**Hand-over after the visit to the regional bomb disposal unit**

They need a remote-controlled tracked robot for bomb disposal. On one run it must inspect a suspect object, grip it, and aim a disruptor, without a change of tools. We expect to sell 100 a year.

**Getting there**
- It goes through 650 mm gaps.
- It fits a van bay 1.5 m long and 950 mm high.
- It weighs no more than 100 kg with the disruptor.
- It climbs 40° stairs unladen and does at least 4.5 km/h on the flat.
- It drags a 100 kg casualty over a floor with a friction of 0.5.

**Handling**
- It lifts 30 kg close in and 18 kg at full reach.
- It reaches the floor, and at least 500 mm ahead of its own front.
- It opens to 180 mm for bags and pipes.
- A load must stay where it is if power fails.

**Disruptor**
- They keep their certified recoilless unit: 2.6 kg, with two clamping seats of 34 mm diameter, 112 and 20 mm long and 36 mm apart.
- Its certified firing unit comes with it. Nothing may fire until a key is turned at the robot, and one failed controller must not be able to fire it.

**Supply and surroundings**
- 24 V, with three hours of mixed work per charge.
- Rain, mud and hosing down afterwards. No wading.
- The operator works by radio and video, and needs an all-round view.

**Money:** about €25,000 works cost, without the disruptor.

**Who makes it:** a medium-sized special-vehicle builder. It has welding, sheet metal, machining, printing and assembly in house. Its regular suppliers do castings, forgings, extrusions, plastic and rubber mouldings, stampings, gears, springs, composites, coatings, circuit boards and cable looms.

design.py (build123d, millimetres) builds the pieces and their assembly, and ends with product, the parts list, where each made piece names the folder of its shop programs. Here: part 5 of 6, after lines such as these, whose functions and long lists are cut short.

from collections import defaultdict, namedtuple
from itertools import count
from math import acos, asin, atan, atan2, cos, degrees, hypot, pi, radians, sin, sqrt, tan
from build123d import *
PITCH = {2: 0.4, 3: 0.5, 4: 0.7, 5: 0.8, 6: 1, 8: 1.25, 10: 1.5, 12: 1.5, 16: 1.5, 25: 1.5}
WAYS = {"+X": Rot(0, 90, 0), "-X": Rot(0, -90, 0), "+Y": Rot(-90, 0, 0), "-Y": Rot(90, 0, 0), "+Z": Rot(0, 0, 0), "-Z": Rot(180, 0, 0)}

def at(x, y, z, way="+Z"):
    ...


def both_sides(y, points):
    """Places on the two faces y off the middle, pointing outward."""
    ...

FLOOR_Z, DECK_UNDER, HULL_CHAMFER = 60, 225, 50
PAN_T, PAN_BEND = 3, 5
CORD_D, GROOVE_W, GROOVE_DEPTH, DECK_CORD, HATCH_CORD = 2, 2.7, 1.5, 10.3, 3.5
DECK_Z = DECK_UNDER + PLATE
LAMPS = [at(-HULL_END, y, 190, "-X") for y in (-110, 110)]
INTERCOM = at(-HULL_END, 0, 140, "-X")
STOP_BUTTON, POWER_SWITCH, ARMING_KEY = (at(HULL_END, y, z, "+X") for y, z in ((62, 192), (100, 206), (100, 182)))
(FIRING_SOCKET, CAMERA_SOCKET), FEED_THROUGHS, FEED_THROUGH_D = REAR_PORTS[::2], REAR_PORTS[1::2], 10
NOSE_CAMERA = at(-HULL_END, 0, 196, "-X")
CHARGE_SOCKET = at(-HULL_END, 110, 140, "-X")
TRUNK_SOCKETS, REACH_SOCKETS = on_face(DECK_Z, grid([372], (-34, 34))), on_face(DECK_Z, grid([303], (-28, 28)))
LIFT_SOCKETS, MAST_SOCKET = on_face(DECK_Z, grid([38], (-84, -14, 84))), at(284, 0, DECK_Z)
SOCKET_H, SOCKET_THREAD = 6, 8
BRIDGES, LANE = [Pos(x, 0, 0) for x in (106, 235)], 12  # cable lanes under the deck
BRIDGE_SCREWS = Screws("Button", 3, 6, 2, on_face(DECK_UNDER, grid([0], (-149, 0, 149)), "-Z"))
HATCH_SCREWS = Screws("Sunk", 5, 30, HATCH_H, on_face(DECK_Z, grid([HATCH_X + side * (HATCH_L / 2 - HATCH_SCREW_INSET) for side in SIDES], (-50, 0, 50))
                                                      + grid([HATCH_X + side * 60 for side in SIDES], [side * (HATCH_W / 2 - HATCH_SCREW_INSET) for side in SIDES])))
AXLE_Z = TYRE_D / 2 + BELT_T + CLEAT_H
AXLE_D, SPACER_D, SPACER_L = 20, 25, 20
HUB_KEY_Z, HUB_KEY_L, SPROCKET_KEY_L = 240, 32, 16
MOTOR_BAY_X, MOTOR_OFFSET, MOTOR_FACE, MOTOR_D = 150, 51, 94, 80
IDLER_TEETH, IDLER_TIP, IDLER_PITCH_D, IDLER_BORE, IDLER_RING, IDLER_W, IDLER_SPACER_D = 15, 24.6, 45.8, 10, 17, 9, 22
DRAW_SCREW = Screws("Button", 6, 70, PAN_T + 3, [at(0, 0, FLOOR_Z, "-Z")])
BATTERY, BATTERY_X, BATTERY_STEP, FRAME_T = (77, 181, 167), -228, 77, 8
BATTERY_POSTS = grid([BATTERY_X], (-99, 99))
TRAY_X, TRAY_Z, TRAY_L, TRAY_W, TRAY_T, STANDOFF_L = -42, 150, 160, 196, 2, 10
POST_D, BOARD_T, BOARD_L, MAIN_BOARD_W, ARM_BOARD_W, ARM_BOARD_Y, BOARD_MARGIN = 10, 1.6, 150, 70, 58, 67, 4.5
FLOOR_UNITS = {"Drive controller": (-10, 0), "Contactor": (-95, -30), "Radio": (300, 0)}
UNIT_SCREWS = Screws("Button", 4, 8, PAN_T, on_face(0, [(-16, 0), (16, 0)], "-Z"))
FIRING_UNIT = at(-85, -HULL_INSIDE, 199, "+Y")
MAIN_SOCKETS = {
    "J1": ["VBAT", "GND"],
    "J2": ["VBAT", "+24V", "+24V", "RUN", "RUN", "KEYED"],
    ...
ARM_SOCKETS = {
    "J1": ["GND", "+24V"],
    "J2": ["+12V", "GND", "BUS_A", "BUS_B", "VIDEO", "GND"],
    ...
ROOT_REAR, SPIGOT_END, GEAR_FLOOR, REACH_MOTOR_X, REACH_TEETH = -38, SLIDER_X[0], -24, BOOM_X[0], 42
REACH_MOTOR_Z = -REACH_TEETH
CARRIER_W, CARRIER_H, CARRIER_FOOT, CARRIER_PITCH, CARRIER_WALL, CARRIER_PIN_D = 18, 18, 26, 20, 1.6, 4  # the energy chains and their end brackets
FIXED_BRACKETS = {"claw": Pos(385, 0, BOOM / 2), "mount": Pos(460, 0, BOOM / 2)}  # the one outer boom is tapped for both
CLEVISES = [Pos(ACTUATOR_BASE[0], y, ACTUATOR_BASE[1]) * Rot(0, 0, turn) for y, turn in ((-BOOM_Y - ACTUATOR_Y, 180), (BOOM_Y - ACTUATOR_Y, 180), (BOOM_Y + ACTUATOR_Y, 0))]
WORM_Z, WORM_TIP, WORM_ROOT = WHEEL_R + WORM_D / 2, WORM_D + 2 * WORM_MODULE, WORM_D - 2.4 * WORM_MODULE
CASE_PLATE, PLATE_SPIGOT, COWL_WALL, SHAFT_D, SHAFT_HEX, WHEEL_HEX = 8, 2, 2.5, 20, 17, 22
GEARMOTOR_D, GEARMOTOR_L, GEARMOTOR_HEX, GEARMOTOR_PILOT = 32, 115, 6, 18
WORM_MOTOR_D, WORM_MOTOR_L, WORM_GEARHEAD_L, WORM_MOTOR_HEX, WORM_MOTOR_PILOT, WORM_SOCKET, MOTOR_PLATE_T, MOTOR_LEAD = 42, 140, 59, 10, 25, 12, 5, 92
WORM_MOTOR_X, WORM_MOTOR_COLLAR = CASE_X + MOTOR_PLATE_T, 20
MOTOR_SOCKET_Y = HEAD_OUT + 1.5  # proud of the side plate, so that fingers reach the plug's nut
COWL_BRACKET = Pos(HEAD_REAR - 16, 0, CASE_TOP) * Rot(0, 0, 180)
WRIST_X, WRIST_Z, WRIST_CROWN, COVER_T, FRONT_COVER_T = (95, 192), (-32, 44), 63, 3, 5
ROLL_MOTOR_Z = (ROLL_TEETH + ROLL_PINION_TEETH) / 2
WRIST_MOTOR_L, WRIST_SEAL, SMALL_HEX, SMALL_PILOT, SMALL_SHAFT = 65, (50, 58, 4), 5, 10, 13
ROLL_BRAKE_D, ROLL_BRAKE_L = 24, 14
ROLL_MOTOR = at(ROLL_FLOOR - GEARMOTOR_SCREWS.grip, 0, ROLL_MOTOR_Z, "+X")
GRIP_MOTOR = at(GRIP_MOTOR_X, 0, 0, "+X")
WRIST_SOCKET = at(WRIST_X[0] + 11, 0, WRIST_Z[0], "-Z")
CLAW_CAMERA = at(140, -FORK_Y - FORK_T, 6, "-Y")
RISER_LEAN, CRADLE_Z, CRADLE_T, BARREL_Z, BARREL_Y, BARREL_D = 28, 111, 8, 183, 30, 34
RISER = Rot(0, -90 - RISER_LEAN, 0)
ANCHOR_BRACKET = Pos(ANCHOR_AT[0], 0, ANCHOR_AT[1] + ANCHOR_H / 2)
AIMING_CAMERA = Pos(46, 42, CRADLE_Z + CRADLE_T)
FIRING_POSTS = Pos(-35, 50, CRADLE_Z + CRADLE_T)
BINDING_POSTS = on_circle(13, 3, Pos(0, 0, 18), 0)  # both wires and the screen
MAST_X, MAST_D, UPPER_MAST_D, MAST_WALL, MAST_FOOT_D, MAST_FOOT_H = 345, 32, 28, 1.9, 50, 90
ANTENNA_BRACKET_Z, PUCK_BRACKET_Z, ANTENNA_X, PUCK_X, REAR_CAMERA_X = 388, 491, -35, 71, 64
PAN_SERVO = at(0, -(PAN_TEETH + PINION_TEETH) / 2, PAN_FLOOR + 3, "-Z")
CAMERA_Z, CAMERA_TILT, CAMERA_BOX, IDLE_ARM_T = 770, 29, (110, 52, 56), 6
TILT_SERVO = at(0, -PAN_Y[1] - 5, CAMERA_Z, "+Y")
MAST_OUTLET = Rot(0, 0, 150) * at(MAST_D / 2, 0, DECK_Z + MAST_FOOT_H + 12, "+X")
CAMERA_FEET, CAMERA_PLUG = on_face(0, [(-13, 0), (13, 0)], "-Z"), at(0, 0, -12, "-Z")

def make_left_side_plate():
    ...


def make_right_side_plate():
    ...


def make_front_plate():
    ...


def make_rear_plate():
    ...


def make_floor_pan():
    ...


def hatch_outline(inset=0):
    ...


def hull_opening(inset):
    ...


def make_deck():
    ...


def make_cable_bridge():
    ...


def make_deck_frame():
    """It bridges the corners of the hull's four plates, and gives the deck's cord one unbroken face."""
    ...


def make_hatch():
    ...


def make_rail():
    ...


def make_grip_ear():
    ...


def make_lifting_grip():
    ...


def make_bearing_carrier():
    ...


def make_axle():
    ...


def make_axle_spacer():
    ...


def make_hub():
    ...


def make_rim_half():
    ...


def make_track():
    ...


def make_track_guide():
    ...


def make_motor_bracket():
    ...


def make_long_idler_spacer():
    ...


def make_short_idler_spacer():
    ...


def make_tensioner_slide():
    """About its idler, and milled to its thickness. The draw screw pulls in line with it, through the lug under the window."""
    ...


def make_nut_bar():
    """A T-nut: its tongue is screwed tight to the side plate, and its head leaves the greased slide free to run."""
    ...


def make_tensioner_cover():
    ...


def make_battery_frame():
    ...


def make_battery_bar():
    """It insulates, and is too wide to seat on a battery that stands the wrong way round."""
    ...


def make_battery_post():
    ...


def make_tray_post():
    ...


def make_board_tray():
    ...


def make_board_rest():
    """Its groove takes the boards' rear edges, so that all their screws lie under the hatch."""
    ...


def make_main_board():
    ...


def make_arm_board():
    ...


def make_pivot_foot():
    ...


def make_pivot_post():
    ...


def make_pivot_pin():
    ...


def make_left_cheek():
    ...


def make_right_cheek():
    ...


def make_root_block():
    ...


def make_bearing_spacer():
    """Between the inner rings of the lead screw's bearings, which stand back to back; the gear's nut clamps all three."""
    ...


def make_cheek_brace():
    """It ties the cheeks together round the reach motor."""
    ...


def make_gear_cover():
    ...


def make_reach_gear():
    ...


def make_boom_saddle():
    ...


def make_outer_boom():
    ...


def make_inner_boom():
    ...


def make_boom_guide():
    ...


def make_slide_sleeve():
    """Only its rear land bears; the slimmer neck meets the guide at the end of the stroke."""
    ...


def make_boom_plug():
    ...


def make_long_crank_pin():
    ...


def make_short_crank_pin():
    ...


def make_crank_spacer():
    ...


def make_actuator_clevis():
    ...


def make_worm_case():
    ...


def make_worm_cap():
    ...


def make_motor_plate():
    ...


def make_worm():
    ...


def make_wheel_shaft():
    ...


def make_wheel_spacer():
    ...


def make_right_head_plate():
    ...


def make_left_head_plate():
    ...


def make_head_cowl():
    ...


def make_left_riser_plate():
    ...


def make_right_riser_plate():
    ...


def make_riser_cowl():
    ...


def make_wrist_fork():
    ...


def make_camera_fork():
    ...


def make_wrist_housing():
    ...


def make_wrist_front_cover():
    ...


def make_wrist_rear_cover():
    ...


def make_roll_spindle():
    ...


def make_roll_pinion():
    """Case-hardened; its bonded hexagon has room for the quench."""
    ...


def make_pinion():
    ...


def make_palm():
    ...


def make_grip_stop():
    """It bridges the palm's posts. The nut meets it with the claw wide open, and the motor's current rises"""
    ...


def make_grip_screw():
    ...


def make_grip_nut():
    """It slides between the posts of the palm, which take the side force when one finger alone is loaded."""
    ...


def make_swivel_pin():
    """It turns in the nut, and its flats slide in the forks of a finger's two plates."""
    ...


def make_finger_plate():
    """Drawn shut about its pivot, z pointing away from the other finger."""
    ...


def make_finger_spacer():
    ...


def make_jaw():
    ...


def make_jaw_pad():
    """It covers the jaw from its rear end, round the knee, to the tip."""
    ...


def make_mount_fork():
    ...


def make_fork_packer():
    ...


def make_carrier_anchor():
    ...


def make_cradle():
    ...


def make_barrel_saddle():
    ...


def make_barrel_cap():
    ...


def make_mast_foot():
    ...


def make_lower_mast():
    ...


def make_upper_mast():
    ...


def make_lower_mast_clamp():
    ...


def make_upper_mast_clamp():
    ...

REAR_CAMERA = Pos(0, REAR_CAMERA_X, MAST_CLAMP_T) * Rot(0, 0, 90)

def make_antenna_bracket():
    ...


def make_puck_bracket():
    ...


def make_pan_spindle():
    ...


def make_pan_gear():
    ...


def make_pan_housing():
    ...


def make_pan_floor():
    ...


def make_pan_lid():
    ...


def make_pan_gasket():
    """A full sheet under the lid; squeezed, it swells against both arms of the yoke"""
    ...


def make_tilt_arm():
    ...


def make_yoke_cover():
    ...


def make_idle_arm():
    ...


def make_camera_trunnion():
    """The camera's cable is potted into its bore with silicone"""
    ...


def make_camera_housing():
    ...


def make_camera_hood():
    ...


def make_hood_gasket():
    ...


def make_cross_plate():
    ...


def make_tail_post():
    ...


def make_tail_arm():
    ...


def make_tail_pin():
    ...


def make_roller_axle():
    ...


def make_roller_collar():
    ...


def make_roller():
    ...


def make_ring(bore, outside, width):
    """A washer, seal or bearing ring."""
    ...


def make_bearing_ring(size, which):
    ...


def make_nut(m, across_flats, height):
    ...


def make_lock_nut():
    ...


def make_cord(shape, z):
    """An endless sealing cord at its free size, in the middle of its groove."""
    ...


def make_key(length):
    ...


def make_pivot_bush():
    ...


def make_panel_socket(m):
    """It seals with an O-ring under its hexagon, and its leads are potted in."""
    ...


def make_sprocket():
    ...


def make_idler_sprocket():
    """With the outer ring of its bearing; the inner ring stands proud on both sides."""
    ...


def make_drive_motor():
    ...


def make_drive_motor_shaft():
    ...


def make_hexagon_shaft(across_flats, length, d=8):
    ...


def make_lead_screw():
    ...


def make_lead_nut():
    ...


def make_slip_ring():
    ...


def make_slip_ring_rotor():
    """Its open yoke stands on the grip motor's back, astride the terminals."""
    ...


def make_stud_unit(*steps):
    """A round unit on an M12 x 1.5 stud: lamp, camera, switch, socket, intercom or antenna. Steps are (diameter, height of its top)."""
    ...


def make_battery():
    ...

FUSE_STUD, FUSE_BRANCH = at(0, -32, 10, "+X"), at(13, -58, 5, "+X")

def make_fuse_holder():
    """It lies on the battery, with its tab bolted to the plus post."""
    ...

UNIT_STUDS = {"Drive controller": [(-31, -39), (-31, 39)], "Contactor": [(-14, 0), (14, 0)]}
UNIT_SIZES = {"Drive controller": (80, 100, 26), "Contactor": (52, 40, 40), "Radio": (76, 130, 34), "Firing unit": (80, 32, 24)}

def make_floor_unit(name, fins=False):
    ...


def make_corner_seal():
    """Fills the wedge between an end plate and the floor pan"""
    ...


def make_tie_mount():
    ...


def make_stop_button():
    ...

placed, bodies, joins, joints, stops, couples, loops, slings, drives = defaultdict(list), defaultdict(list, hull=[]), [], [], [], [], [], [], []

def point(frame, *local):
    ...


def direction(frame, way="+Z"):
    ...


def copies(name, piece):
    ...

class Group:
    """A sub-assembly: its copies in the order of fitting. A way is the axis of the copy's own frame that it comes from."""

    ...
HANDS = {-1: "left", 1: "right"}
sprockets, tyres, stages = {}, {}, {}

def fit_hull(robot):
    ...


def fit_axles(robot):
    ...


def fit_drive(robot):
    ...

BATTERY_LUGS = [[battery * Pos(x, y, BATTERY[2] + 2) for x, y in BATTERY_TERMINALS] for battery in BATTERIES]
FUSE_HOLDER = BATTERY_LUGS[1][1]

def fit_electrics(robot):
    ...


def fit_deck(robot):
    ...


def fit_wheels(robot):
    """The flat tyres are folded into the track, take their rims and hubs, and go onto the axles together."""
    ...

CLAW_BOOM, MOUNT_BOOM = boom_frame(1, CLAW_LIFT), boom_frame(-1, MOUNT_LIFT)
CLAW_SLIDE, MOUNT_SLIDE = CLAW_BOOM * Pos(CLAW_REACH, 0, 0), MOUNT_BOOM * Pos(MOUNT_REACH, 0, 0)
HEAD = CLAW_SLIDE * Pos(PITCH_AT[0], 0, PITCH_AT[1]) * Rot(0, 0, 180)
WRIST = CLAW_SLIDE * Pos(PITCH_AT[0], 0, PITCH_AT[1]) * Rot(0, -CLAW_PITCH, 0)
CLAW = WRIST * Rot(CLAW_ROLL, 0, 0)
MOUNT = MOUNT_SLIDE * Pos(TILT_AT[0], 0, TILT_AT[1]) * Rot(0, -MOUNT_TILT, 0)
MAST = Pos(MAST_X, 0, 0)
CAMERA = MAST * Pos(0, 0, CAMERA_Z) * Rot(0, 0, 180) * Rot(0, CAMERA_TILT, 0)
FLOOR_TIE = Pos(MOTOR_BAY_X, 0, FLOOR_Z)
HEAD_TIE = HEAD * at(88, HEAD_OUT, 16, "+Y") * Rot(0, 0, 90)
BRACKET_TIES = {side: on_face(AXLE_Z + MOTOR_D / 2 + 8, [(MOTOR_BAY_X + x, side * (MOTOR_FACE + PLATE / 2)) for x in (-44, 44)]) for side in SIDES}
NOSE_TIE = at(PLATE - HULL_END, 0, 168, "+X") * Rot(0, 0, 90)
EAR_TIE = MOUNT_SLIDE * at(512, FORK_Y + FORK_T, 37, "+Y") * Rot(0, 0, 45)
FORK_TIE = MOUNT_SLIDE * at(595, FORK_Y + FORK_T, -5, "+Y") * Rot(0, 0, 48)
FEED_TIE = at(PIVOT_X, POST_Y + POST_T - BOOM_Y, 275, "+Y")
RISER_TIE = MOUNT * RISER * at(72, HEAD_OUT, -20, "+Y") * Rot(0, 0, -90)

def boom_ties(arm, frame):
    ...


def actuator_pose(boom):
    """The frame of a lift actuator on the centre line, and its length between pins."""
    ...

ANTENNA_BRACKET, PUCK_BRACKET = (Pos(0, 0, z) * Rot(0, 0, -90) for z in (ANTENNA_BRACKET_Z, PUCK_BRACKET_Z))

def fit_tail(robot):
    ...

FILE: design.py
def build_robot():
    robot = Group("robot")
    for fit in (fit_hull, fit_axles, fit_drive, fit_electrics, fit_deck, fit_wheels, fit_tail):
        fit(robot)
    hatch = Group("hatch unit")
    lid = hatch.put("Hatch")
    joins.append([hatch.put("Hatch gasket", way="-Z"), lid, "glue"])
    robot.fit(hatch, None, path=[[0, 0, 15], [0, 68, 0], [0, 0, 43], [0, 400, 0]])
    robot.screw(HATCH_SCREWS)
    return robot.steps


# ---------------------------------------------------------------- wiring
# Battery rail: two 12 V 22 Ah batteries in series, 80 A fuse on the plus post, contactor, drive controller (2 x 28 A rated, 2 x 56 A peak; it also releases the brakes and reads the speed sensors).
# Arm rails: the controller's two fused 24 V 15 A outlets, behind the contactor, feed the arm boards. Each board has four bridges (limits: lifts and pitch 4.6 A, reach 3.7 A),
#   a 1.5 A and a 4 A outlet for the roll and grip motors, which have drivers of their own, 5 V 0.5 A and six position inputs:
#   J5 and J6 lift actuators, J4 reach motor, J3 (trunk) pitch or tilt motor, roll motor, grip motor through the slip ring, and that arm's camera.
#   Lifts, reaches, pitch and tilt report their absolute position. The roll is endless; the grip's force, and its two stops (pad on pad, nut on bar), are read from its current.
# Logic rail: the 3 A branch fuse and the power switch feed the main board, which makes 12 V 3 A (radio, cameras, intercom, servos) and 5 V for its logic, switches the lamps,
#   and picks and buffers the video, which runs in 75 ohm coax. The stop button lies in series with the contactor's coil, so it cuts the tracks and both arms; the brakes close without power.
# Tool rail: 24 V 0.3 A reach the certified firing unit (J11, a plug that fits nowhere else) only through the stop button, the arming key and a switch on the main board.
#   That switch and the arm input belong to a second controller with its own supply and bus receiver, and the switch opens unless it keeps pulsing. The main controller has only the fire input,
#   and reports the key and the unit's supply. The unit's isolated output runs as a screened pair right up to the disruptor; the screen has a pin in every plug, and is earthed on the unit's case.
# Outside cables have a shrunk jacket, and reach hull and wrist only through sealed panel sockets: booms, actuators, mast and wrist unplug there.
# Charging: a 24 V 2.5 A lead-acid charger plugs into the nose and reaches the batteries through the branch fuse, with the power switch off. The two breathers air the hull.
COLOURS = {"GND": "black", "+24V": "red", "VBAT": "red", "+12V": "orange", "+5V": "violet", "BUS_A": "green", "BUS_B": "grey", "A": "brown", "B": "blue", "POS": "white", "POWER": "red", "RETURN": "black", "WAY": "green"}
SIGNAL, MOTOR_WIRE, BATTERY_WIRE = "AWG26 flex", "AWG22 flex", "AWG8 silicone"
FEED = {"kind": "double-screened RG316 coax", "d": 3}
PLUGS = {"Claw trunk socket": "push-pull 19", "Mount trunk socket": "push-pull 10", "Wrist socket": "push-pull 10", "Mast socket": "push-pull 12", "Reach socket": "push-pull 5",
         "Lift socket": "M8 5", "Camera socket": "M8 4", "Firing socket": "M8 3"}
FREE_LENGTHS = {  # from hold to hold
    "Battery link": [105],
    "Battery plus": [235],
    "Battery minus": [350],
    "Contactor link": [110],
    "Left motor": [120],
    "Left brake": [135],
    "Right motor": [155],
    "Right brake": [165],
    "Logic supply": [80, 200],
    "Contactor coil": [150],
    "Drive bus": [135],
    "Radio": [240, 115],
    "Nose": [240, 245, 165, 130, 75, 75, 135],
    "Left arm supply": [145],
    "Left arm bus": [85],
    "Right arm supply": [145],
    "Right arm bus": [85],
    "Mount lift socket": [145],
    "Mount lift": [61],
    "Inner claw lift socket": [165],
    "Inner claw lift": [55],
    "Outer claw lift socket": [145],
    "Outer claw lift": [61],
    "Claw reach socket": [195, 135, 95],
    "Claw reach": [305, 140, 16],
    "Claw trunk socket": [240, 135, 160],
    "Claw trunk": [305, 138, 142, 85, 605, 225, 350, 12, 81, 125],
    "Wrist": [70, 46],
    "Grip motor": [6.5],
    "Mount reach socket": [195, 135, 95],
    "Mount reach": [315, 140, 16],
    "Mount trunk socket": [240, 135, 160],
    "Firing socket": [195, 95, 200],
    "Mount trunk": [320, 175, 180, 90, 545, 115, 96, 310, 100, 125, 135, 425],
    "Disruptor lead": [305, 135],
    "Firing control": [155],
    "Switches": [250, 90, 115, 85, 80, 85],
    "Mast socket": [215, 135, 80],
    "Camera head": [100, 390, 50, 75, 190],
    "Rear camera socket": [215, 95, 210],
    "Rear camera": [210],
    "Antenna jumper": [105],
    "Puck antenna jumper": [105],
    "Antenna feed": [195, 130],
    "Puck antenna feed": [235, 160],
}


def nearest(piece, place):
    distances = [(copy.position - place.position).length for copy in placed[piece]]
    return f"{piece}-{distances.index(min(distances)) + 1}"


def terminal(piece, by, place, **more):
    """The wires leave along the place's z axis, and stand in a row along its y axis."""
    return {"on": nearest(piece, place), "by": by, "at": point(place), "out": direction(place), "row": direction(place, "+Y"), **more}


def lead(piece, place):
    return terminal(piece, "lead", place)


def threaded(piece, plug, place, **more):
    """A plug that goes on after its wires are threaded."""
    return terminal(piece, plug, place, fitted_in_place=True, keyed="labelled", **more)


def behind(piece, place):
    """The leads of a panel socket."""
    return lead(piece, place * at(0, 0, -SOCKET_THREAD, "-Z"))


def plug(piece, place, **more):
    """The plug of a panel socket."""
    return terminal(piece, PLUGS[piece], place * Pos(0, 0, SOCKET_H), keyed="by a keyway of its own" if "push-pull" in PLUGS[piece] else "labelled", **more)


def lug(piece, place):
    return terminal(piece, "ring M5", place, row=[0, 0, 1])


def stud(unit, k, way):
    return lug(unit, Pos(*FLOOR_UNITS[unit], FLOOR_Z) * at(*UNIT_STUDS[unit][k], UNIT_SIZES[unit][2], way))


def socket(board, ref, from_deck=False):
    """The leads of the deck's sockets get their housings after threading, and are plugged through the hatch."""
    return {"board": board, "ref": ref, "keyed": "labelled", **({"after": stages["deck on"], "fitted_in_place": True} if from_deck else {})}


def tie(place, bundle):
    return {"tie": nearest("Tie mount", place), "at": point(place, 0, 0, 4 + bundle / 2), "along": direction(place, "+X")}


def lane(number, bundle):
    z = DECK_UNDER - BRIDGE_SCREWS.grip - bundle / 2
    return {name: {"tie": nearest("Cable bridge", place), "at": point(place, 0, number * LANE, z), "along": [1, 0, 0]} for name, place in zip(("bridge", "rear bridge"), BRIDGES)}


def way(frame, *points):
    return [point(frame, *local) for local in points]


def wire(net, start, finish, size=SIGNAL, amps=0.3):
    name = net.split(">")[0]
    return [net, start, finish, f"{size} {COLOURS.get(name) or COLOURS.get(name.split('_')[-1], 'yellow')}", amps]


def fan(nets, pins, unit, amps=0.3):
    """Wires from these pins of a socket to pins 1, 2, 3... of a unit, which draws amps."""
    wires = []
    for k, pin in enumerate(pins, 1):
        net = nets[pin - 1]
        power = net.endswith(("_A", "_B")) and "BUS" not in net or amps >= 1 and net in ("VBAT", "+24V", "GRIP_POWER", "GRIP_RETURN")
        wires.append(wire(net, f"board.{pin}", f"{unit}.{k}", *((MOTOR_WIRE, amps) if power else (SIGNAL, min(amps, 0.9) if net.endswith(("+12V", "GND", "POWER", "RETURN")) else 0.2))))
    return wires


def video(net, start, finish, pins, unit_pins):
    """Core and screen of a camera's coax."""
    cores = [[name, str(a), str(b), colour, 0.02] for name, a, b, colour in zip((net, "GND"), pins, unit_pins, ("white", "black"))]
    return {"kind": "flexible 75 ohm micro coax", "d": 1, "from": start, "to": finish, "cores": cores}


def firing_line(start, finish):
    cores = [[net, str(k), str(k), colour, amps] for k, (net, colour, amps) in enumerate((("LINE_A", "brown", 0.3), ("LINE_B", "blue", 0.3), ("SCREEN", "black", 0)), 1)]
    return {"kind": "2x0.25 screened robot cable", "d": 3, "from": start, "to": finish, "cores": cores}


def parted(wires, cables=(), ends=("socket", "plug")):
    """Parts wires and cables at a plug pair, whose pins they take in turn: what comes to its first half, and what goes on from its second."""
    pins, (first, second), (near, far) = count(1), ends, ({"wires": [], "cables": []} for _ in ends)
    for (net, start, finish, *rating), pin in zip(wires, pins):
        near["wires"].append([net, start, f"{first}.{pin}", *rating])
        far["wires"].append([net, f"{second}.{pin}", finish, *rating])
    for cable in cables:
        cores = list(zip(cable["cores"], map(str, pins)))
        near["cables"].append({**cable, "to": first, "cores": [[net, start, pin, *rating] for (net, start, _, *rating), pin in cores]})
        far["cables"].append({**cable, "from": second, "cores": [[net, pin, *rest] for (net, _, *rest), pin in cores]})
    return near, far


def sleeved(*via, cover="sleeve"):
    return {"via": list(via), "cover": cover}


def jacketed(*via):
    return sleeved(*via, cover="shrink")


def harness(name, stage, ends, runs, wires, holds=None, **more):
    return {"name": name, "after": stages[stage], "ends": ends, "holds": holds or {}, "runs": runs, "wires": wires, **more}


def power_harnesses():
    posts = BATTERY_LUGS
    links = [
        ("Battery link", "MID", lug("Battery", posts[0][1] * WAYS["-X"]), lug("Battery", posts[1][0] * WAYS["-X"]), [[-228, -70, 240]]),
        ("Battery plus", "VBAT", lug("Fuse holder", FUSE_HOLDER * FUSE_STUD), stud("Contactor", 1, "+Y"), [[-131, 38, 215], [-134, 38, 140], [-112, 30, 106], [-84, 14, 103]]),
        ("Battery minus", "GND", lug("Battery", posts[0][0] * WAYS["-X"]), stud("Drive controller", 1, "-X"), [[-228, 82, 239], [-162, 84, 238], [-133, 80, 205], [-129, 62, 130], [-98, 48, 101]]),
        ("Contactor link", "+24V", stud("Contactor", 0, "-Y"), stud("Drive controller", 0, "-Y"), [[-72, -78, 96]]),
    ]
    found = [harness(name, "floor filled", {"a": a, "b": b}, [["a", *route, "b"]], [wire(net, "a.1", "b.1", BATTERY_WIRE, 56)]) for name, net, a, b, route in links]
    for side, hand in HANDS.items():
        outlet = Pos(MOTOR_BAY_X + side * MOTOR_OFFSET, 0, AXLE_Z) * Rot(0, -side * 135, 0) * Pos(0, 0, MOTOR_D / 2 - 2)
        for what, kind, y, nets, size, amps in (("motor", "XT90", side * 40, ["MOTOR_A", "MOTOR_B"], "AWG10 silicone", 28),
                                                        ("brake", "JST XH 5", side * 19, ["BRAKE_A", "BRAKE_B", "+5V", "GND", "SPEED"], SIGNAL, 0.5)):
            ends = {"controller": terminal("Drive controller", kind, at(30, y, 73, "+X"), keyed="labelled"), "motor": lead("Drive motor", Pos(0, y, 0) * outlet)}
            found.append(harness(f"{hand.title()} {what}", "floor filled", ends, [["controller", [110, y, 72], "motor"]],
                                 [wire(net, f"controller.{k}", f"motor.{k}", size, amps) for k, net in enumerate(nets, 1)]))
    return found


def hull_harnesses():
    main, early = "Main board-1", {"after": stages["floor filled"]}

    def simple(name, ref, unit, route, amps=0.3, holds=None):
        nets = MAIN_SOCKETS[ref]
        return harness(name, "boards in", {"board": socket(main, ref), "unit": unit}, [sleeved("board", *route, "unit", cover="twisted")], fan(nets, range(1, len(nets) + 1), "unit", amps), holds)

    nose, switches = MAIN_SOCKETS["J7"], MAIN_SOCKETS["J2"]
    found = [
        harness("Logic supply", "boards in",
                {"board": socket(main, "J1"), "fuse": terminal("Fuse holder", "spade 4.8", FUSE_HOLDER * FUSE_BRANCH), "return": terminal("Drive controller", "spade 4.8", at(-42, 15, 86), **early)},
                [["board", [-114, 14, 222], "fuse"], ["board", [-122, 15, 196], [-133, 13, 165], [-118, 13, 132], [-70, 13, 130], "return"]],
                [wire("VBAT", "board.1", "fuse.1", "AWG20", 2), wire("GND", "board.2", "return.1", "AWG20", 2)]),
        simple("Contactor coil", "J3", lead("Contactor", at(-121, -24, 85, "-X")), [[-122, -18, 190], [-136, -20, 150]]),
        simple("Drive bus", "J4", terminal("Drive controller", "JST XH 3", at(22, -16, 86), **early), [[36, -16, 187], [46, -16, 160], [40, -16, 125]]),
        simple("Firing control", "J11", terminal("Firing unit", "Nano-Fit 2x2", FIRING_UNIT * Pos(-22, 0, UNIT_SIZES["Firing unit"][2])), [[-82, -30, 204], [-104, -90, 204]]),
        harness("Radio", "boards in", {"board": socket(main, "J8"), "unit": terminal("Radio", "JST XH 8", at(262, 0, 73, "-X"))},
                [sleeved("board", [36, 8, 187], [47, 6, 160], [48, 2, 100], [85, 0, 68], "floor", "unit", cover="twisted")],
                fan(MAIN_SOCKETS["J8"], range(1, 7), "unit", 0.9), {"floor": tie(FLOOR_TIE, 3.6)}, cables=[video("VIDEO", "board", "unit", (7, 8), (7, 8))]),
        harness("Switches", "boards in",
                {"board": socket(main, "J2"), **{name: terminal(piece, "solder", place * at(0, 0, -depth, "-Z"), pitch=5) for name, piece, place, depth in (
                    ("power", "Power switch", POWER_SWITCH, 12), ("stop", "Stop button", STOP_BUTTON, 20), ("key", "Arming key switch", ARMING_KEY, 12))}},
                [sleeved("board", [-45, 2, 200], [35, 24, 198], [68, 85, 194], "front tie", "rear tie", "fork"), ["fork", "power"], ["fork", "stop"], ["fork", "key"]],
                fan(switches, (1, 2), "power", 2) + fan(switches, (3, 4), "stop") + fan(switches, (5, 6), "key"),
                {**over_bracket(1, 4.2), "fork": {"at": [305, 92, 194], "along": [1, 0, 0]}}),
        harness("Nose", "boards in",
                {"board": socket(main, "J7"), **{name: terminal(piece, "JST " + kind, place * at(0, 0, -12, "-Z"), keyed="labelled") for name, piece, kind, place in (
                    ("left", "Lamp", "PH 2", LAMPS[0]), ("right", "Lamp", "PH 2", LAMPS[1]), ("intercom", "Intercom", "PH 4", INTERCOM), ("camera", "Nose camera", "PH 4", NOSE_CAMERA),
                    ("charger", "Charge socket", "XH 2", CHARGE_SOCKET))}},
                [sleeved("board", [-108, -10, 208], [-130, -72, 204], [-160, -100, 182], [-205, -104, 166], "post", [-255, -104, 214], [-325, -102, 204], [-365, -50, 172], "fork"),
                 ["post", [-255, -110, 212], [-320, -112, 200], "left"], ["fork", [-362, 85, 180], "right"], ["fork", [-362, 20, 152], "intercom"], ["fork", [-362, 20, 184], "camera"], ["fork", [-360, 85, 148], "charger"]],
                fan(nose, (1, 2), "left") + fan(nose, (3, 4), "right") + fan(nose, (5, 6, 7, 8), "intercom") + fan(nose, (9, 10), "camera")
                + [wire(nose[pin - 1], f"board.{pin}", f"charger.{k}", MOTOR_WIRE, 2.5) for k, pin in enumerate((13, 14), 1)],
                {"post": {"tie": "Battery post-1", "at": [BATTERY_X, BATTERY_POSTS[0][1] - POST_D / 2 - 2.7, 190], "along": [0, 0, 1]}, "fork": tie(NOSE_TIE, 5.2)},
                cables=[video("VIDEO_NOSE", "board", "camera", (11, 12), (3, 4))]),
    ]
    for name, y, place in zip(("Antenna", "Puck antenna"), (-55, -33), FEED_THROUGHS):
        ends = {"radio": terminal("Radio", "SMA", at(325, y, 94), keyed="labelled"), "wall": terminal("Feed-through", "SMA", place * at(0, 0, -18, "-Z"), keyed="labelled")}
        found.append(harness(f"{name} jumper", "boards in", ends, [["radio", "wall"]], [], cables=[{**FEED, "from": "radio", "to": "wall"}]))
    for side, board, ref in ((-1, "Arm board-1", "J5"), (1, "Arm board-2", "J6")):
        hand, y = HANDS[side].title(), side * ARM_BOARD_Y
        found.append(harness(f"{hand} arm supply", "boards in", {"board": socket(board, "J1"), "outlet": terminal("Drive controller", "XT30", at(22, side * 38, 86), keyed="labelled", **early)},
                             [["board", [37, y, 197], [47, y - side * 10, 160], [40, side * 45, 130], "outlet"]],
                             [wire(net, f"board.{k}", f"outlet.{k}", "AWG16 silicone", 15) for k, net in enumerate(ARM_SOCKETS["J1"], 1)]))
        found.append(harness(f"{hand} arm bus", "boards in", {"main": socket(main, ref), "arm": socket(board, "J2")}, [sleeved("main", [-100, side * 44, 196], "arm", cover="twisted")],
                             [wire(net, f"main.{k}", f"arm.{k}") for k, net in enumerate(ARM_SOCKETS["J2"][:4], 1)], cables=[video(MAIN_SOCKETS[ref][4] + ">VIDEO", "main", "arm", (5, 6), (5, 6))]))
    return found


def carrier_end(place):
    return {"tie": nearest("Carrier bracket", place), "at": point(place, 0, 0, CARRIER_H / 2), "along": direction(place, "-X")}


def from_board(name, board, ref, piece, place, route, holds, **wiring):
    """The leads of a socket in the deck."""
    return harness(name, "deck built", {"board": socket(board, ref, True), "socket": behind(piece, place)}, [sleeved("board", *route, "socket")], holds=holds, **wiring)


def over_bracket(side, height):
    """Cables from the rear plate lie one on the other along a motor bracket, clear of the chains."""
    return {name: tie(place, height) for name, place in zip(("front tie", "rear tie"), BRACKET_TIES[side])}


MOTOR_PINS = (1, 4, 2, 5, 3)

def arm_harnesses(arm, side, boom, anchor, wires, bundle=6.4):
    """The reach motor's cable and the trunk, inside and outside the hull; the trunk comes last, and runs as far as the moving end of its energy chain."""
    board, k = f"Arm board-{1 + (side > 0)}", side > 0

    def flip(*points):
        return [[x, side * y, z] for x, y, z in points]

    ties, fixed = boom_ties(arm.lower(), boom), boom * FIXED_BRACKETS[arm.lower()]
    inside, outside = parted(fan(ARM_SOCKETS["J4"], MOTOR_PINS, "motor", 2.5))
    found = [
        from_board(f"{arm} reach socket", board, "J4", "Reach socket", REACH_SOCKETS[k], [*flip((-45, 64, 203), (40, 48, 214)), "bridge", "rear bridge", *flip((280, 42, 204))], lane(4 * side, 4), **inside),
        harness(f"{arm} reach", "deck built", {"plug": plug("Reach socket", REACH_SOCKETS[k]), "motor": lead("Reach gearmotor", boom * at(REACH_MOTOR_X + GEARMOTOR_L, side * 8, REACH_MOTOR_Z - 1, "+X"))},
                [jacketed("plug", *flip((325, 38, 308), (368, 44, 340)), *way(boom, *flip((-12, 28, 62), (50, 14, 60))), "upper", *way(boom, *flip((138, 25, 31), (148, 30, 0), (138, 22, -33))), "lower", "motor")],
                holds={name: tie(ties[name], 4) for name in ("upper", "lower")}, **outside)]
    inside, outside = parted(wires, [video("VIDEO", "board", "camera", VIDEO_PINS, (3, 4))])
    piece = f"{arm} trunk socket"
    return found + [
        from_board(piece, board, "J3", piece, TRUNK_SOCKETS[k], [*flip((-75, 64, 215), (40, 60, 218)), "bridge", "rear bridge", *flip((340, 52, 204))], lane(5 * side, bundle), **inside),
        harness(f"{arm} trunk", "deck built", {"plug": plug(piece, TRUNK_SOCKETS[k])},
                [jacketed("plug", *flip((400, 56, 335)), *way(boom, *flip((-32, 4, 60), (45, -13, 60))), "saddle", "middle", "front", *way(fixed, *flip((13, -30, -15), (23, -16, -4), (13, -2, 7))), "fixed"),
                 {**jacketed("fixed", "moving"), "chain": True}],
                holds={**{name: tie(ties[name], bundle) for name in ("saddle", "middle", "front")}, "fixed": carrier_end(fixed), "moving": carrier_end(anchor)}, **outside)]


def extend(trunk, ends, holds, runs):
    trunk["ends"].update(ends)
    trunk["holds"].update(holds)
    trunk["runs"] += runs


WORM_LEAD_OUT = at(WORM_MOTOR_X + MOTOR_LEAD, MOTOR_SOCKET_Y, WORM_Z, "+Y")
WORM_PINS, ROLL_PINS, GRIP_PINS, CAMERA_PINS, VIDEO_PINS = (1, 11, 2, 12, 3), (4, 14, 5, 15, 6), (7, 17, 8, 18, 9), (13, 16), (10, 20)


def claw_harnesses():
    nets = ARM_SOCKETS["J3"]
    grip = fan(nets, GRIP_PINS, "ring", 2.5)
    to_wrist, in_wrist = parted(fan(nets, ROLL_PINS, "roll", 0.9) + grip, ends=("wrist", "socket"))
    found = arm_harnesses("Claw", 1, CLAW_BOOM, HEAD * COWL_BRACKET, fan(nets, WORM_PINS, "pitch", 3.3) + fan(nets, CAMERA_PINS, "camera") + to_wrist["wires"])
    extend(found[-1],
           {"pitch": terminal("Worm gearmotor", "M8 5", HEAD * WORM_LEAD_OUT, exit=direction(HEAD * Rot(0, -30, 0), "-X"), keyed="labelled"),
            "wrist": plug("Wrist socket", WRIST * WRIST_SOCKET), "camera": terminal("Claw camera", "M5 4", WRIST * CLAW_CAMERA * at(-12, 0, 9, "-X"))},
           {"head": tie(HEAD_TIE, 6.4), "boot": {"at": point(WRIST * WRIST_SOCKET, 0, 0, 52), "along": direction(WRIST)}},
           [jacketed("moving", *way(HEAD, (140, 2, 104), (114, 18, 136), (92, 37, 100)), "head", *way(HEAD, (72, 42, -70), (0, 28, -140)), "boot", "wrist"),
            jacketed("head", "pitch"), jacketed("boot", *way(WRIST, (98, -22, -60), (84, -46, -20)), "camera")])
    return found + [
        harness("Wrist", "wrist open",
                {"socket": behind("Wrist socket", WRIST * WRIST_SOCKET), "ring": terminal("Slip ring", "solder", WRIST * at(WRIST_X[0] + 6, -8, 0, "-Y"), pitch=2, row=direction(WRIST, "+X")),
                 "roll": terminal("Roll gearmotor", "JST GH 5", WRIST * at(ROLL_MOTOR.position.X - WRIST_MOTOR_L - ROLL_BRAKE_L / 2, 0, ROLL_MOTOR_Z - ROLL_BRAKE_D / 2, "-Z"), row=direction(WRIST, "+X"))},
                [["socket", *way(WRIST, (105, 14, -10), (104, 17, 8)), "roll"], ["socket", *way(WRIST, (104, -12, -15), (101, -21, -6)), "ring"]], **in_wrist),
        harness("Grip motor", "spindle on the bench",
                {"ring": lead("Slip ring rotor", CLAW * at(WRIST_X[0] + 14, 0, 0, "+X")), "motor": terminal("Grip gearmotor", "solder", CLAW * GRIP_MOTOR * at(0, 0, -WRIST_MOTOR_L, "-Z"), pitch=1.7)},
                [["ring", "motor"]], [[net, pin, pin.replace("ring", "motor"), *rating] for net, _, pin, *rating in grip])]


def mount_harnesses():
    nets, rearward = ARM_SOCKETS["J3"], direction(MOUNT, "-X")
    found = arm_harnesses("Mount", -1, MOUNT_BOOM, MOUNT_SLIDE * ANCHOR_BRACKET, fan(nets, WORM_PINS, "tilt", 3.3) + fan(nets, CAMERA_PINS, "camera"))
    found[-1]["cables"].append(firing_line("line", "posts"))
    extend(found[-1],
           {"tilt": terminal("Worm gearmotor", "M8 5", MOUNT * RISER * WORM_LEAD_OUT, exit=direction(MOUNT * RISER * Rot(0, -40, 0), "-X"), keyed="labelled"),
            "camera": terminal("Camera", "M8 4", MOUNT * AIMING_CAMERA * CAMERA_PLUG, exit=rearward, keyed="labelled"),
            "posts": terminal("Firing posts", "M8 3", MOUNT * FIRING_POSTS * at(0, 0, -12, "-Z"), exit=rearward, keyed="labelled"),
            "line": plug("Firing socket", FIRING_SOCKET, after=stages["deck on"])},
           {"ear": tie(EAR_TIE, 6.4), "fork": tie(FORK_TIE, 6.4), "riser": tie(RISER_TIE, 6.4)},
           [jacketed("moving", *way(MOUNT_SLIDE, (477, 9, 95), (485, 33, 88), (493, 49, 65)), "ear", "fork", *way(MOUNT, (-5, 48, -58), (58, 50, -15), (55, 46, 50)), "riser"),
            jacketed("riser", *way(MOUNT * RISER, (84, 40, 6)), "tilt"), jacketed("riser", *way(MOUNT, (-32, 56, 60), (-5, 58, 78)), "camera"),
            ["riser", *way(MOUNT, (-48, 50, 56), (-76, 60, 70)), "posts"],
            ["line", [458, -95, 225], [432, -98, 335], *way(MOUNT_BOOM, (-36, 8, 66), (45, 18, 62)), "saddle"]])
    barrel, posts = MOUNT * Pos(0, -BARREL_Y, BARREL_Z), MOUNT * FIRING_POSTS
    return found + [
        harness("Firing socket", "boards in", {"unit": terminal("Firing unit", "JST PA 3", FIRING_UNIT * Pos(22, 0, UNIT_SIZES["Firing unit"][2])), "socket": behind("Firing socket", FIRING_SOCKET)},
                [["unit", [-40, -102, 200], [40, -97, 196], "front tie", "rear tie", "socket"]], [], over_bracket(-1, 3), cables=[firing_line("unit", "socket")]),
        harness("Disruptor lead", "deck on",
                {"posts": terminal("Firing posts", "spring", posts * Pos(0, 0, BINDING_POSTS[0].position.Z), pins={str(k): point(posts * place) for k, place in enumerate(BINDING_POSTS, 1)}),
                 "breech": lead("Disruptor", barrel * at(-294, 0, 0, "-X"))},
                [sleeved("posts", *way(MOUNT, (-38, 46, 195), (-75, -10, 232)), "barrel", *way(barrel, (-310, 0, 30)), "breech", cover="orange shrink")], [],
                {"barrel": {"by": "tape", "on": "Disruptor-1", "at": point(barrel, -226, 0, 27), "along": direction(barrel, "-X")}}, cables=[firing_line("posts", "breech")])]


def lift_harnesses():
    rows = (("Mount lift", MOUNT_BOOM, "Arm board-1", "J5", 1, [[15, -84, 208], [-45, -84, 203]]),
            ("Inner claw lift", CLAW_BOOM, "Arm board-2", "J5", -1, [[20, -2, 200], [-45, 42, 200]]),
            ("Outer claw lift", CLAW_BOOM, "Arm board-2", "J6", -1, [[15, 84, 208], [-45, 84, 203]]))
    found = []
    for (name, boom, board, ref, side, route), clevis, place in zip(rows, CLEVISES, LIFT_SOCKETS):
        outlet = Pos(0, clevis.position.Y, 0) * actuator_pose(boom)[0] * both_sides(20, [(36, 12)])[side > 0]
        inside, outside = parted(fan(ARM_SOCKETS[ref], MOTOR_PINS, "actuator", 3.3))
        found += [from_board(f"{name} socket", board, ref, "Lift socket", place, route, {}, **inside),
                  harness(name, "deck on", {"plug": plug("Lift socket", place), "actuator": lead("Actuator", outlet)}, [jacketed("plug", "actuator")], **outside)]
    return found


def mast_harnesses():
    main, head, outlet = "Main board-1", MAIN_SOCKETS["J9"], MAST * MAST_OUTLET
    inside, outside = parted(fan(head, (1, 2, 3), "pan", 0.4) + fan(head, (4, 5, 6), "tilt", 0.4) + fan(head, (7, 8, 9), "camera"), [video("VIDEO_MAST", "board", "camera", (10, 11), (4, 5))])
    found = [
        from_board("Mast socket", main, "J9", "Mast socket", MAST_SOCKET, [[-52, 20, 210], [30, 24, 217], "bridge", "rear bridge", [268, 16, 205]], lane(2, 4.8), **inside),
        harness("Camera head", "deck built",
                {"plug": plug("Mast socket", MAST_SOCKET, fitted_in_place=True), "pan": threaded("Servo", "JST GH 3", MAST * PAN_SERVO * at(0, 16, -20, "-Z"), after=stages["pan housing open"]),
                 "tilt": threaded("Servo", "JST GH 3", MAST * TILT_SERVO * at(0, 20, -10, "+Y"), after="@tilt arm unit"),
                 "camera": lead("Zoom camera", CAMERA * at(0, -18, 0, "-Y"))},
                [jacketed("plug", [296, 14, 322], "outlet"), ["outlet", *way(MAST, (3, -2, 360), (0, 0, 570), (0, 0, 680)), "top"],
                 ["top", *way(MAST, (4, -39, 702)), "pan"], ["top", *way(MAST, (-4, -38, 705)), "tilt"],
                 sleeved("top", *way(MAST, (9, -5, 690), (0, 20, 690), (0, 36, 690), (0, 56, 730), (0, 40, CAMERA_Z)), "camera")],
                holds={"outlet": {"by": nearest("Grommet", outlet), "at": point(outlet, 0, 0, -2), "along": direction(outlet)},
                       "top": {"tie": "Servo-1", "at": point(MAST, 0, -22, 686.5), "along": [0, 1, 0], "after": stages["pan housing open"]}}, **outside)]
    inside, outside = parted(fan(MAIN_SOCKETS["J10"], (1, 2), "camera"), [video("VIDEO_REAR", "board", "camera", (3, 4), (3, 4))])
    found += [
        harness("Rear camera socket", "boards in", {"board": {**socket(main, "J10"), "fitted_in_place": True}, "socket": behind("Camera socket", CAMERA_SOCKET)},
                [sleeved("board", [-42, -26, 200], [40, -66, 200], "front tie", "rear tie", [310, -56, 196], "socket")], holds=over_bracket(-1, 8.8), **inside),
        harness("Rear camera", "deck on", {"plug": plug("Camera socket", CAMERA_SOCKET), "camera": terminal("Camera", "M8 4", MAST * ANTENNA_BRACKET * REAR_CAMERA * CAMERA_PLUG, keyed="labelled")},
                [jacketed("plug", [462, -40, 230], [428, -10, 310], "camera")], **outside)]
    feeds = (("Antenna", ANTENNA_X, ANTENNA_BRACKET_Z, [[448, -68, 220], [410, -52, 272], "mast"], tie(FEED_TIE, FEED["d"])),
             ("Puck antenna", PUCK_X, PUCK_BRACKET_Z, [[446, -20, 222], [412, 12, 285], "mast", [385, 30, 410]], {"tie": "Lower mast-1", "at": point(MAST, 0, MAST_D / 2 + 1.5, 355), "along": [0, 0, 1]}))
    for (piece, x, z, route, hold), place in zip(feeds, FEED_THROUGHS):
        ends = {"wall": terminal("Feed-through", "SMA", place * Pos(0, 0, 10), keyed="labelled"), "antenna": terminal(piece, "SMA", MAST * at(x, 0, z - 2, "-Z"))}
        found.append(harness(f"{piece} feed", "deck on", ends, [["wall", *route, "antenna"]], [], {"mast": hold}, cables=[{**FEED, "from": "wall", "to": "antenna"}]))
    return found


def cut_to_length(loom):
    """Writes the free length behind each end and hold."""
    lengths, runs = iter(FREE_LENGTHS[loom["name"]]), [run if isinstance(run, dict) else {"via": run} for run in loom["runs"]]
    for run in runs:
        run["via"] = [word for stop in run["via"][:-1] for word in ([stop, next(lengths)] if isinstance(stop, str) else [stop])] + run["via"][-1:]
    return {**loom, "runs": runs}


def harnesses():
    looms = power_harnesses() + hull_harnesses() + lift_harnesses() + claw_harnesses() + mount_harnesses() + mast_harnesses()
    return [cut_to_length(loom) for loom in looms]


# ---------------------------------------------------------------- materials and bought units
ALUMINIUM, SHEET, STAINLESS, ALLOY_STEEL, BRONZE, ACETAL = "aluminium 6061-T6", "aluminium 5052-H32", "stainless steel 303", "alloy steel 42CrMo4", "phosphor bronze", "acetal (POM)"
CASE_STEEL = "case-hardening steel 16MnCr5"
BLACK, RUBBER = "#1b1c1e anodised", "black rubber"
DRIVE_MOTOR = "DC motor 24 V 620 W, 3700 rpm, with 32:1 gearhead, spring-applied brake and speed sensor"
ACTUATOR = "self-locking linear actuator 24 V 80 W, 2500 N, 10 mm/s, stroke 160, with potentiometer and end switches"
LEAD_SCREW = "lead screw Tr12x3 with machined end and square bronze nut"
REACH_GEARMOTOR = "sealed geared DC motor 32 x 115, 24 V 60 W, 23:1, 1.45 Nm, with multi-turn absolute encoder"
WORM_GEARMOTOR = "geared DC motor 42 x 140, 24 V 80 W, 156:1, 15 Nm, with multi-turn absolute encoder"
ROLL_GEARMOTOR = "geared flat brushless motor 32 x 79, 24 V 20 W, 216:1, 6 Nm, with spring-applied 50 mNm brake, built-in driver and pulse output"
GRIP_GEARMOTOR = "geared flat brushless motor 32 x 65, 24 V 60 W short-time, 66:1, 3.6 Nm at 120 rpm, with built-in driver, current limit and pulse output"
IDLER = "idler sprocket ISO 06B-1, 15 hardened teeth, on a sealed ball bearing 6200"
SCREW_BEARING = "angular contact ball bearing 708 A, 8x22x7, 30 degrees"  # the peak thrust of 1.4 kN counts as 0.46 kN against its static rating of 1.45 kN
GAS_SPRING = "gas spring 8/18, stroke 80, 500 N, with bushed eyes"
SERVO = "multi-turn servo gearmotor 12 V 5 W, 500:1, 1.6 Nm, with slip clutch and angle sensor"
WORM_BEARING = "angular contact ball bearing 7203 B, 17x40x12"
WHEEL_BEARING, ROLL_BEARING = "sealed ball bearing 6904, 20x37x9", "sealed ball bearing 6808, 40x52x7"
ENERGY_CHAIN = "energy chain 18 x 18, pitch 20, bend radius 28, with snap-open bars"
SLIP_RING = "capsule slip ring, 2 ways of 5 A and 3 of 2 A"


def made(name, material, finish=BLACK, **more):
    return name, {"folder": name.lower().replace(" ", "_"), "material": material, "finish": finish, **more}


def bought(name, what, grams=None, finish=None, **more):
    return name, {key: value for key, value in {"bought": what, "grams": grams, "finish": finish, **more}.items() if value}


def female(places, m, depth):
    return [{"male": False, "d": m, "pitch": PITCH[m], "from": point(place), "to": point(place, 0, 0, -depth)} for place in places]


def male(m, start, length, centre=(0, 0)):
    return {"male": True, "d": m, "pitch": PITCH[m], "from": [*centre, -start], "to": [*centre, -start - length]}


def panel_socket(name, m):
    return bought(name, f"sealed panel socket, {PLUGS[name]}-way, IP68, M{m} body, with potted leads", {12: 9, 16: 18}[m], "steel", threads=[male(m, 0, SOCKET_THREAD)])


def unit_threads(name):
    return female(UNIT_SCREWS.places, 4, 8) + [male(5, -UNIT_SIZES[name][2] - 8, 8, spot) for spot in UNIT_STUDS[name]]


STUD = male(12, 0, 12)

if __name__ == "__main__":
    order = build_robot()
    assembly = Compound(children=[
        *copies("Right side plate", make_right_side_plate()),  # Right side plate
        *copies("Front plate", make_front_plate()),  # Front plate
        *copies("Rear plate", make_rear_plate()),  # Rear plate
        *copies("Left side plate", make_left_side_plate()),  # Left side plate
        *copies("Floor pan", make_floor_pan()),  # Floor pan
        *copies("Rail", make_rail()),  # Rail
        *copies("Battery frame", make_battery_frame()),  # Battery frame
        *copies("Battery post", make_battery_post()),  # Battery post
        *copies("Bearing carrier", make_bearing_carrier()),  # Bearing carrier
        *copies("Axle", make_axle()),  # Axle
        *copies("Axle spacer", make_axle_spacer()),  # Axle spacer
        *copies("Motor bracket", make_motor_bracket()),  # Motor bracket
        *copies("Battery bar", make_battery_bar()),  # Battery bar
        *copies("Tray post", make_tray_post()),  # Tray post
        *copies("Board tray", make_board_tray()),  # Board tray
        *copies("Board rest", make_board_rest()),  # Board rest
        *copies("Main board", make_main_board()),  # Main board
        *copies("Arm board", make_arm_board()),  # Arm board
        *copies("Deck", make_deck()),  # Deck
        *copies("Actuator clevis", make_actuator_clevis()),  # Actuator clevis
        *copies("Mast foot", make_mast_foot()),  # Mast foot
        *copies("Cable bridge", make_cable_bridge()),  # Cable bridge
        *copies("Root block", make_root_block()),  # Root block
        *copies("Reach gear", make_reach_gear()),  # Reach gear
        *copies("Gear cover", make_gear_cover()),  # Gear cover
        *copies("Inner boom", make_inner_boom()),  # Inner boom
        *copies("Slide sleeve", make_slide_sleeve()),  # Slide sleeve
        *copies("Outer boom", make_outer_boom()),  # Outer boom
        *copies("Boom guide", make_boom_guide()),  # Boom guide
        *copies("Right cheek", make_right_cheek()),  # Right cheek
        *copies("Left cheek", make_left_cheek()),  # Left cheek
        *copies("Boom saddle", make_boom_saddle()),  # Boom saddle
        *copies("Boom plug", make_boom_plug()),  # Boom plug
        *copies("Worm case", make_worm_case()),  # Worm case
        *copies("Worm", make_worm()),  # Worm
        *copies("Worm cap", make_worm_cap()),  # Worm cap
        *copies("Motor plate", make_motor_plate()),  # Motor plate
        *copies("Wheel shaft", make_wheel_shaft()),  # Wheel shaft
        *copies("Wheel spacer", make_wheel_spacer()),  # Wheel spacer
        *copies("Head cowl", make_head_cowl()),  # Head cowl
        *copies("Left head plate", make_left_head_plate()),  # Left head plate
        *copies("Right head plate", make_right_head_plate()),  # Right head plate
        *copies("Wrist fork", make_wrist_fork()),  # Wrist fork
        *copies("Wrist housing", make_wrist_housing()),  # Wrist housing
        *copies("Pinion", make_pinion()),  # Pinion
        *copies("Roll spindle", make_roll_spindle()),  # Roll spindle
        *copies("Wrist rear cover", make_wrist_rear_cover()),  # Wrist rear cover
        *copies("Wrist front cover", make_wrist_front_cover()),  # Wrist front cover
        *copies("Grip screw", make_grip_screw()),  # Grip screw
        *copies("Palm", make_palm()),  # Palm
        *copies("Grip nut", make_grip_nut()),  # Grip nut
        *copies("Finger plate", make_finger_plate()),  # Finger plate
        *copies("Finger spacer", make_finger_spacer()),  # Finger spacer
        *copies("Jaw", make_jaw()),  # Jaw
        *copies("Jaw pad", make_jaw_pad()),  # Jaw pad
        *copies("Pivot pin", make_pivot_pin()),  # Pivot pin
        *copies("Pivot post", make_pivot_post()),  # Pivot post
        *copies("Pivot foot", make_pivot_foot()),  # Pivot foot
        *copies("Crank spacer", make_crank_spacer()),  # Crank spacer
        *copies("Long crank pin", make_long_crank_pin()),  # Long crank pin
        *copies("Riser cowl", make_riser_cowl()),  # Riser cowl
        *copies("Right riser plate", make_right_riser_plate()),  # Right riser plate
        *copies("Left riser plate", make_left_riser_plate()),  # Left riser plate
        *copies("Cradle", make_cradle()),  # Cradle
        *copies("Barrel saddle", make_barrel_saddle()),  # Barrel saddle
        *copies("Barrel cap", make_barrel_cap()),  # Barrel cap
        *copies("Mount fork", make_mount_fork()),  # Mount fork
        *copies("Carrier anchor", make_carrier_anchor()),  # Carrier anchor
        *copies("Fork packer", make_fork_packer()),  # Fork packer
        *copies("Short crank pin", make_short_crank_pin()),  # Short crank pin
        *copies("Lower mast", make_lower_mast()),  # Lower mast
        *copies("Antenna bracket", make_antenna_bracket()),  # Antenna bracket
        *copies("Puck bracket", make_puck_bracket()),  # Puck bracket
        *copies("Upper mast", make_upper_mast()),  # Upper mast
        *copies("Lower mast clamp", make_lower_mast_clamp()),  # Lower mast clamp
        *copies("Upper mast clamp", make_upper_mast_clamp()),  # Upper mast clamp
        *copies("Pan housing", make_pan_housing()),  # Pan housing
        *copies("Pan spindle", make_pan_spindle()),  # Pan spindle
        *copies("Pan gear", make_pan_gear()),  # Pan gear
        *copies("Pan floor", make_pan_floor()),  # Pan floor
        *copies("Pan lid", make_pan_lid()),  # Pan lid
        *copies("Tilt arm", make_tilt_arm()),  # Tilt arm
        *copies("Yoke cover", make_yoke_cover()),  # Yoke cover
        *copies("Camera housing", make_camera_housing()),  # Camera housing
        *copies("Camera hood", make_camera_hood()),  # Camera hood
        *copies("Idle arm", make_idle_arm()),  # Idle arm
        *copies("Camera trunnion", make_camera_trunnion()),  # Camera trunnion
        *copies("Deck frame", make_deck_frame()),  # Deck frame
        *copies("Grip ear", make_grip_ear()),  # Grip ear
        *copies("Lifting grip", make_lifting_grip()),  # Lifting grip
        *copies("Track", make_track()),  # Track
        *copies("Track guide", make_track_guide()),  # Track guide
        *copies("Rim half", make_rim_half()),  # Rim half
        *copies("Hub", make_hub()),  # Hub
        *copies("Cross plate", make_cross_plate()),  # Cross plate
        *copies("Tail arm", make_tail_arm()),  # Tail arm
        *copies("Roller axle", make_roller_axle()),  # Roller axle
        *copies("Roller collar", make_roller_collar()),  # Roller collar
        *copies("Roller", make_roller()),  # Roller
        *copies("Hatch", make_hatch()),  # Hatch
        *copies("Long idler spacer", make_long_idler_spacer()),  # Long idler spacer
        *copies("Short idler spacer", make_short_idler_spacer()),  # Short idler spacer
        *copies("Tensioner cover", make_tensioner_cover()),  # Tensioner cover
        *copies("Tensioner slide", make_tensioner_slide()),  # Tensioner slide
        *copies("Nut bar", make_nut_bar()),  # Nut bar
        *copies("Camera fork", make_camera_fork()),  # Camera fork
        *copies("Roll pinion", make_roll_pinion()),  # Roll pinion
        *copies("Swivel pin", make_swivel_pin()),  # Swivel pin
        *copies("Pan gasket", make_pan_gasket()),  # Pan gasket
        *copies("Hood gasket", make_hood_gasket()),  # Hood gasket
        *copies("Tail post", make_tail_post()),  # Tail post
        *copies("Tail pin", make_tail_pin()),  # Tail pin
        *copies("Grip stop", make_grip_stop()),  # Grip stop
        *copies("Bearing spacer", make_bearing_spacer()),  # Bearing spacer
        *copies("Cheek brace", make_cheek_brace()),  # Cheek brace
        *copies("Deck gasket", make_cord(hull_opening(DECK_CORD), DECK_UNDER)),  # Deck gasket
        *copies("Hatch gasket", make_cord(hatch_outline(HATCH_CORD), DECK_Z)),  # Hatch gasket
        *copies("Idler sprocket", make_idler_sprocket()),  # Idler sprocket
        *copies("Idler bearing", make_ring(IDLER_BORE, IDLER_RING, IDLER_W)),  # Idler bearing
        *copies("Sealing washer", make_ring(DRAW_SCREW.m + 0.1, 22, DRAW_SCREW.grip - PAN_T)),  # Sealing washer
        *copies("Lock nut M6", make_lock_nut()),  # Lock nut M6
        *copies("Corner seal", make_corner_seal()),  # Corner seal
        *copies("Lamp", make_stud_unit((30, 14))),  # Lamp
        *copies("Intercom", make_stud_unit((54, 16))),  # Intercom
        *copies("Nose camera", make_stud_unit((36, 18), (22, 22))),  # Nose camera
        *copies("Charge socket", make_stud_unit((18, 4), (15, 12))),  # Charge socket
        *copies("Bearing 6004 inner", make_bearing_ring("6004", "inner")),  # Bearing 6004 inner
        *copies("Bearing 6004 outer", make_bearing_ring("6004", "outer")),  # Bearing 6004 outer
        *copies("Lip seal", make_ring(SPACER_D, 42, 7)),  # Lip seal
        *copies("Key 6x16", make_key(SPROCKET_KEY_L)),  # Key 6x16
        *copies("Sprocket", make_sprocket()),  # Sprocket
        *copies("Clamp washer M8", make_ring(8.4, 23, 4)),  # Clamp washer M8
        *copies("Drive motor", make_drive_motor()),  # Drive motor
        *copies("Drive motor shaft", make_drive_motor_shaft()),  # Drive motor shaft
        *copies("Clamp washer M6", make_ring(6.4, 22, 3)),  # Clamp washer M6
        *copies("Drive controller", make_floor_unit("Drive controller", fins=True)),  # Drive controller
        *copies("Contactor", make_floor_unit("Contactor")),  # Contactor
        *copies("Radio", make_floor_unit("Radio", fins=True)),  # Radio
        *copies("Battery", make_battery()),  # Battery
        *copies("Fuse holder", make_fuse_holder()),  # Fuse holder
        *copies("Nut M5", make_nut(5, 8, 4.7)),  # Nut M5
        *copies("Tie mount", make_tie_mount()),  # Tie mount
        *copies("Standoff", make_ring(3, 4.2, STANDOFF_L)),  # Standoff
        *copies("Claw trunk socket", make_panel_socket(16)),  # Claw trunk socket
        *copies("Mount trunk socket", make_panel_socket(16)),  # Mount trunk socket
        *copies("Mast socket", make_panel_socket(16)),  # Mast socket
        *copies("Reach socket", make_panel_socket(12)),  # Reach socket
        *copies("Lift socket", make_panel_socket(12)),  # Lift socket
        *copies("Camera socket", make_panel_socket(12)),  # Camera socket
        *copies("Firing socket", make_panel_socket(12)),  # Firing socket
        *copies("Stop button", make_stop_button()),  # Stop button
        *copies("Power switch", make_stud_unit((18, 5), (9, 18))),  # Power switch
        *copies("Lead screw", make_lead_screw()),  # Lead screw
        *copies("Bearing 708 inner", make_bearing_ring("708", "inner")),  # Bearing 708 inner
        *copies("Bearing 708 outer", make_bearing_ring("708", "outer")),  # Bearing 708 outer
        *copies("Lead nut", make_lead_nut()),  # Lead nut
        *copies("Reach gearmotor shaft", make_hexagon_shaft(GEARMOTOR_HEX, 13)),  # Reach gearmotor shaft
        *copies("Gear nut", make_nut(5, 8, 4)),  # Gear nut
        *copies("Pivot bush", make_pivot_bush()),  # Pivot bush
        *copies("Bearing 7203 inner", make_bearing_ring("7203", "inner")),  # Bearing 7203 inner
        *copies("Bearing 7203 outer", make_bearing_ring("7203", "outer")),  # Bearing 7203 outer
        *copies("Bearing 6904 inner", make_bearing_ring("6904", "inner")),  # Bearing 6904 inner
        *copies("Bearing 6904 outer", make_bearing_ring("6904", "outer")),  # Bearing 6904 outer
        *copies("Thrust washer", make_ring(SHAFT_D + 0.2, 36, 1.5)),  # Thrust washer
        *copies("Bearing 6808 inner", make_bearing_ring("6808", "inner")),  # Bearing 6808 inner
        *copies("Bearing 6808 outer", make_bearing_ring("6808", "outer")),  # Bearing 6808 outer
        *copies("Slip ring", make_slip_ring()),  # Slip ring
        *copies("Slip ring rotor", make_slip_ring_rotor()),  # Slip ring rotor
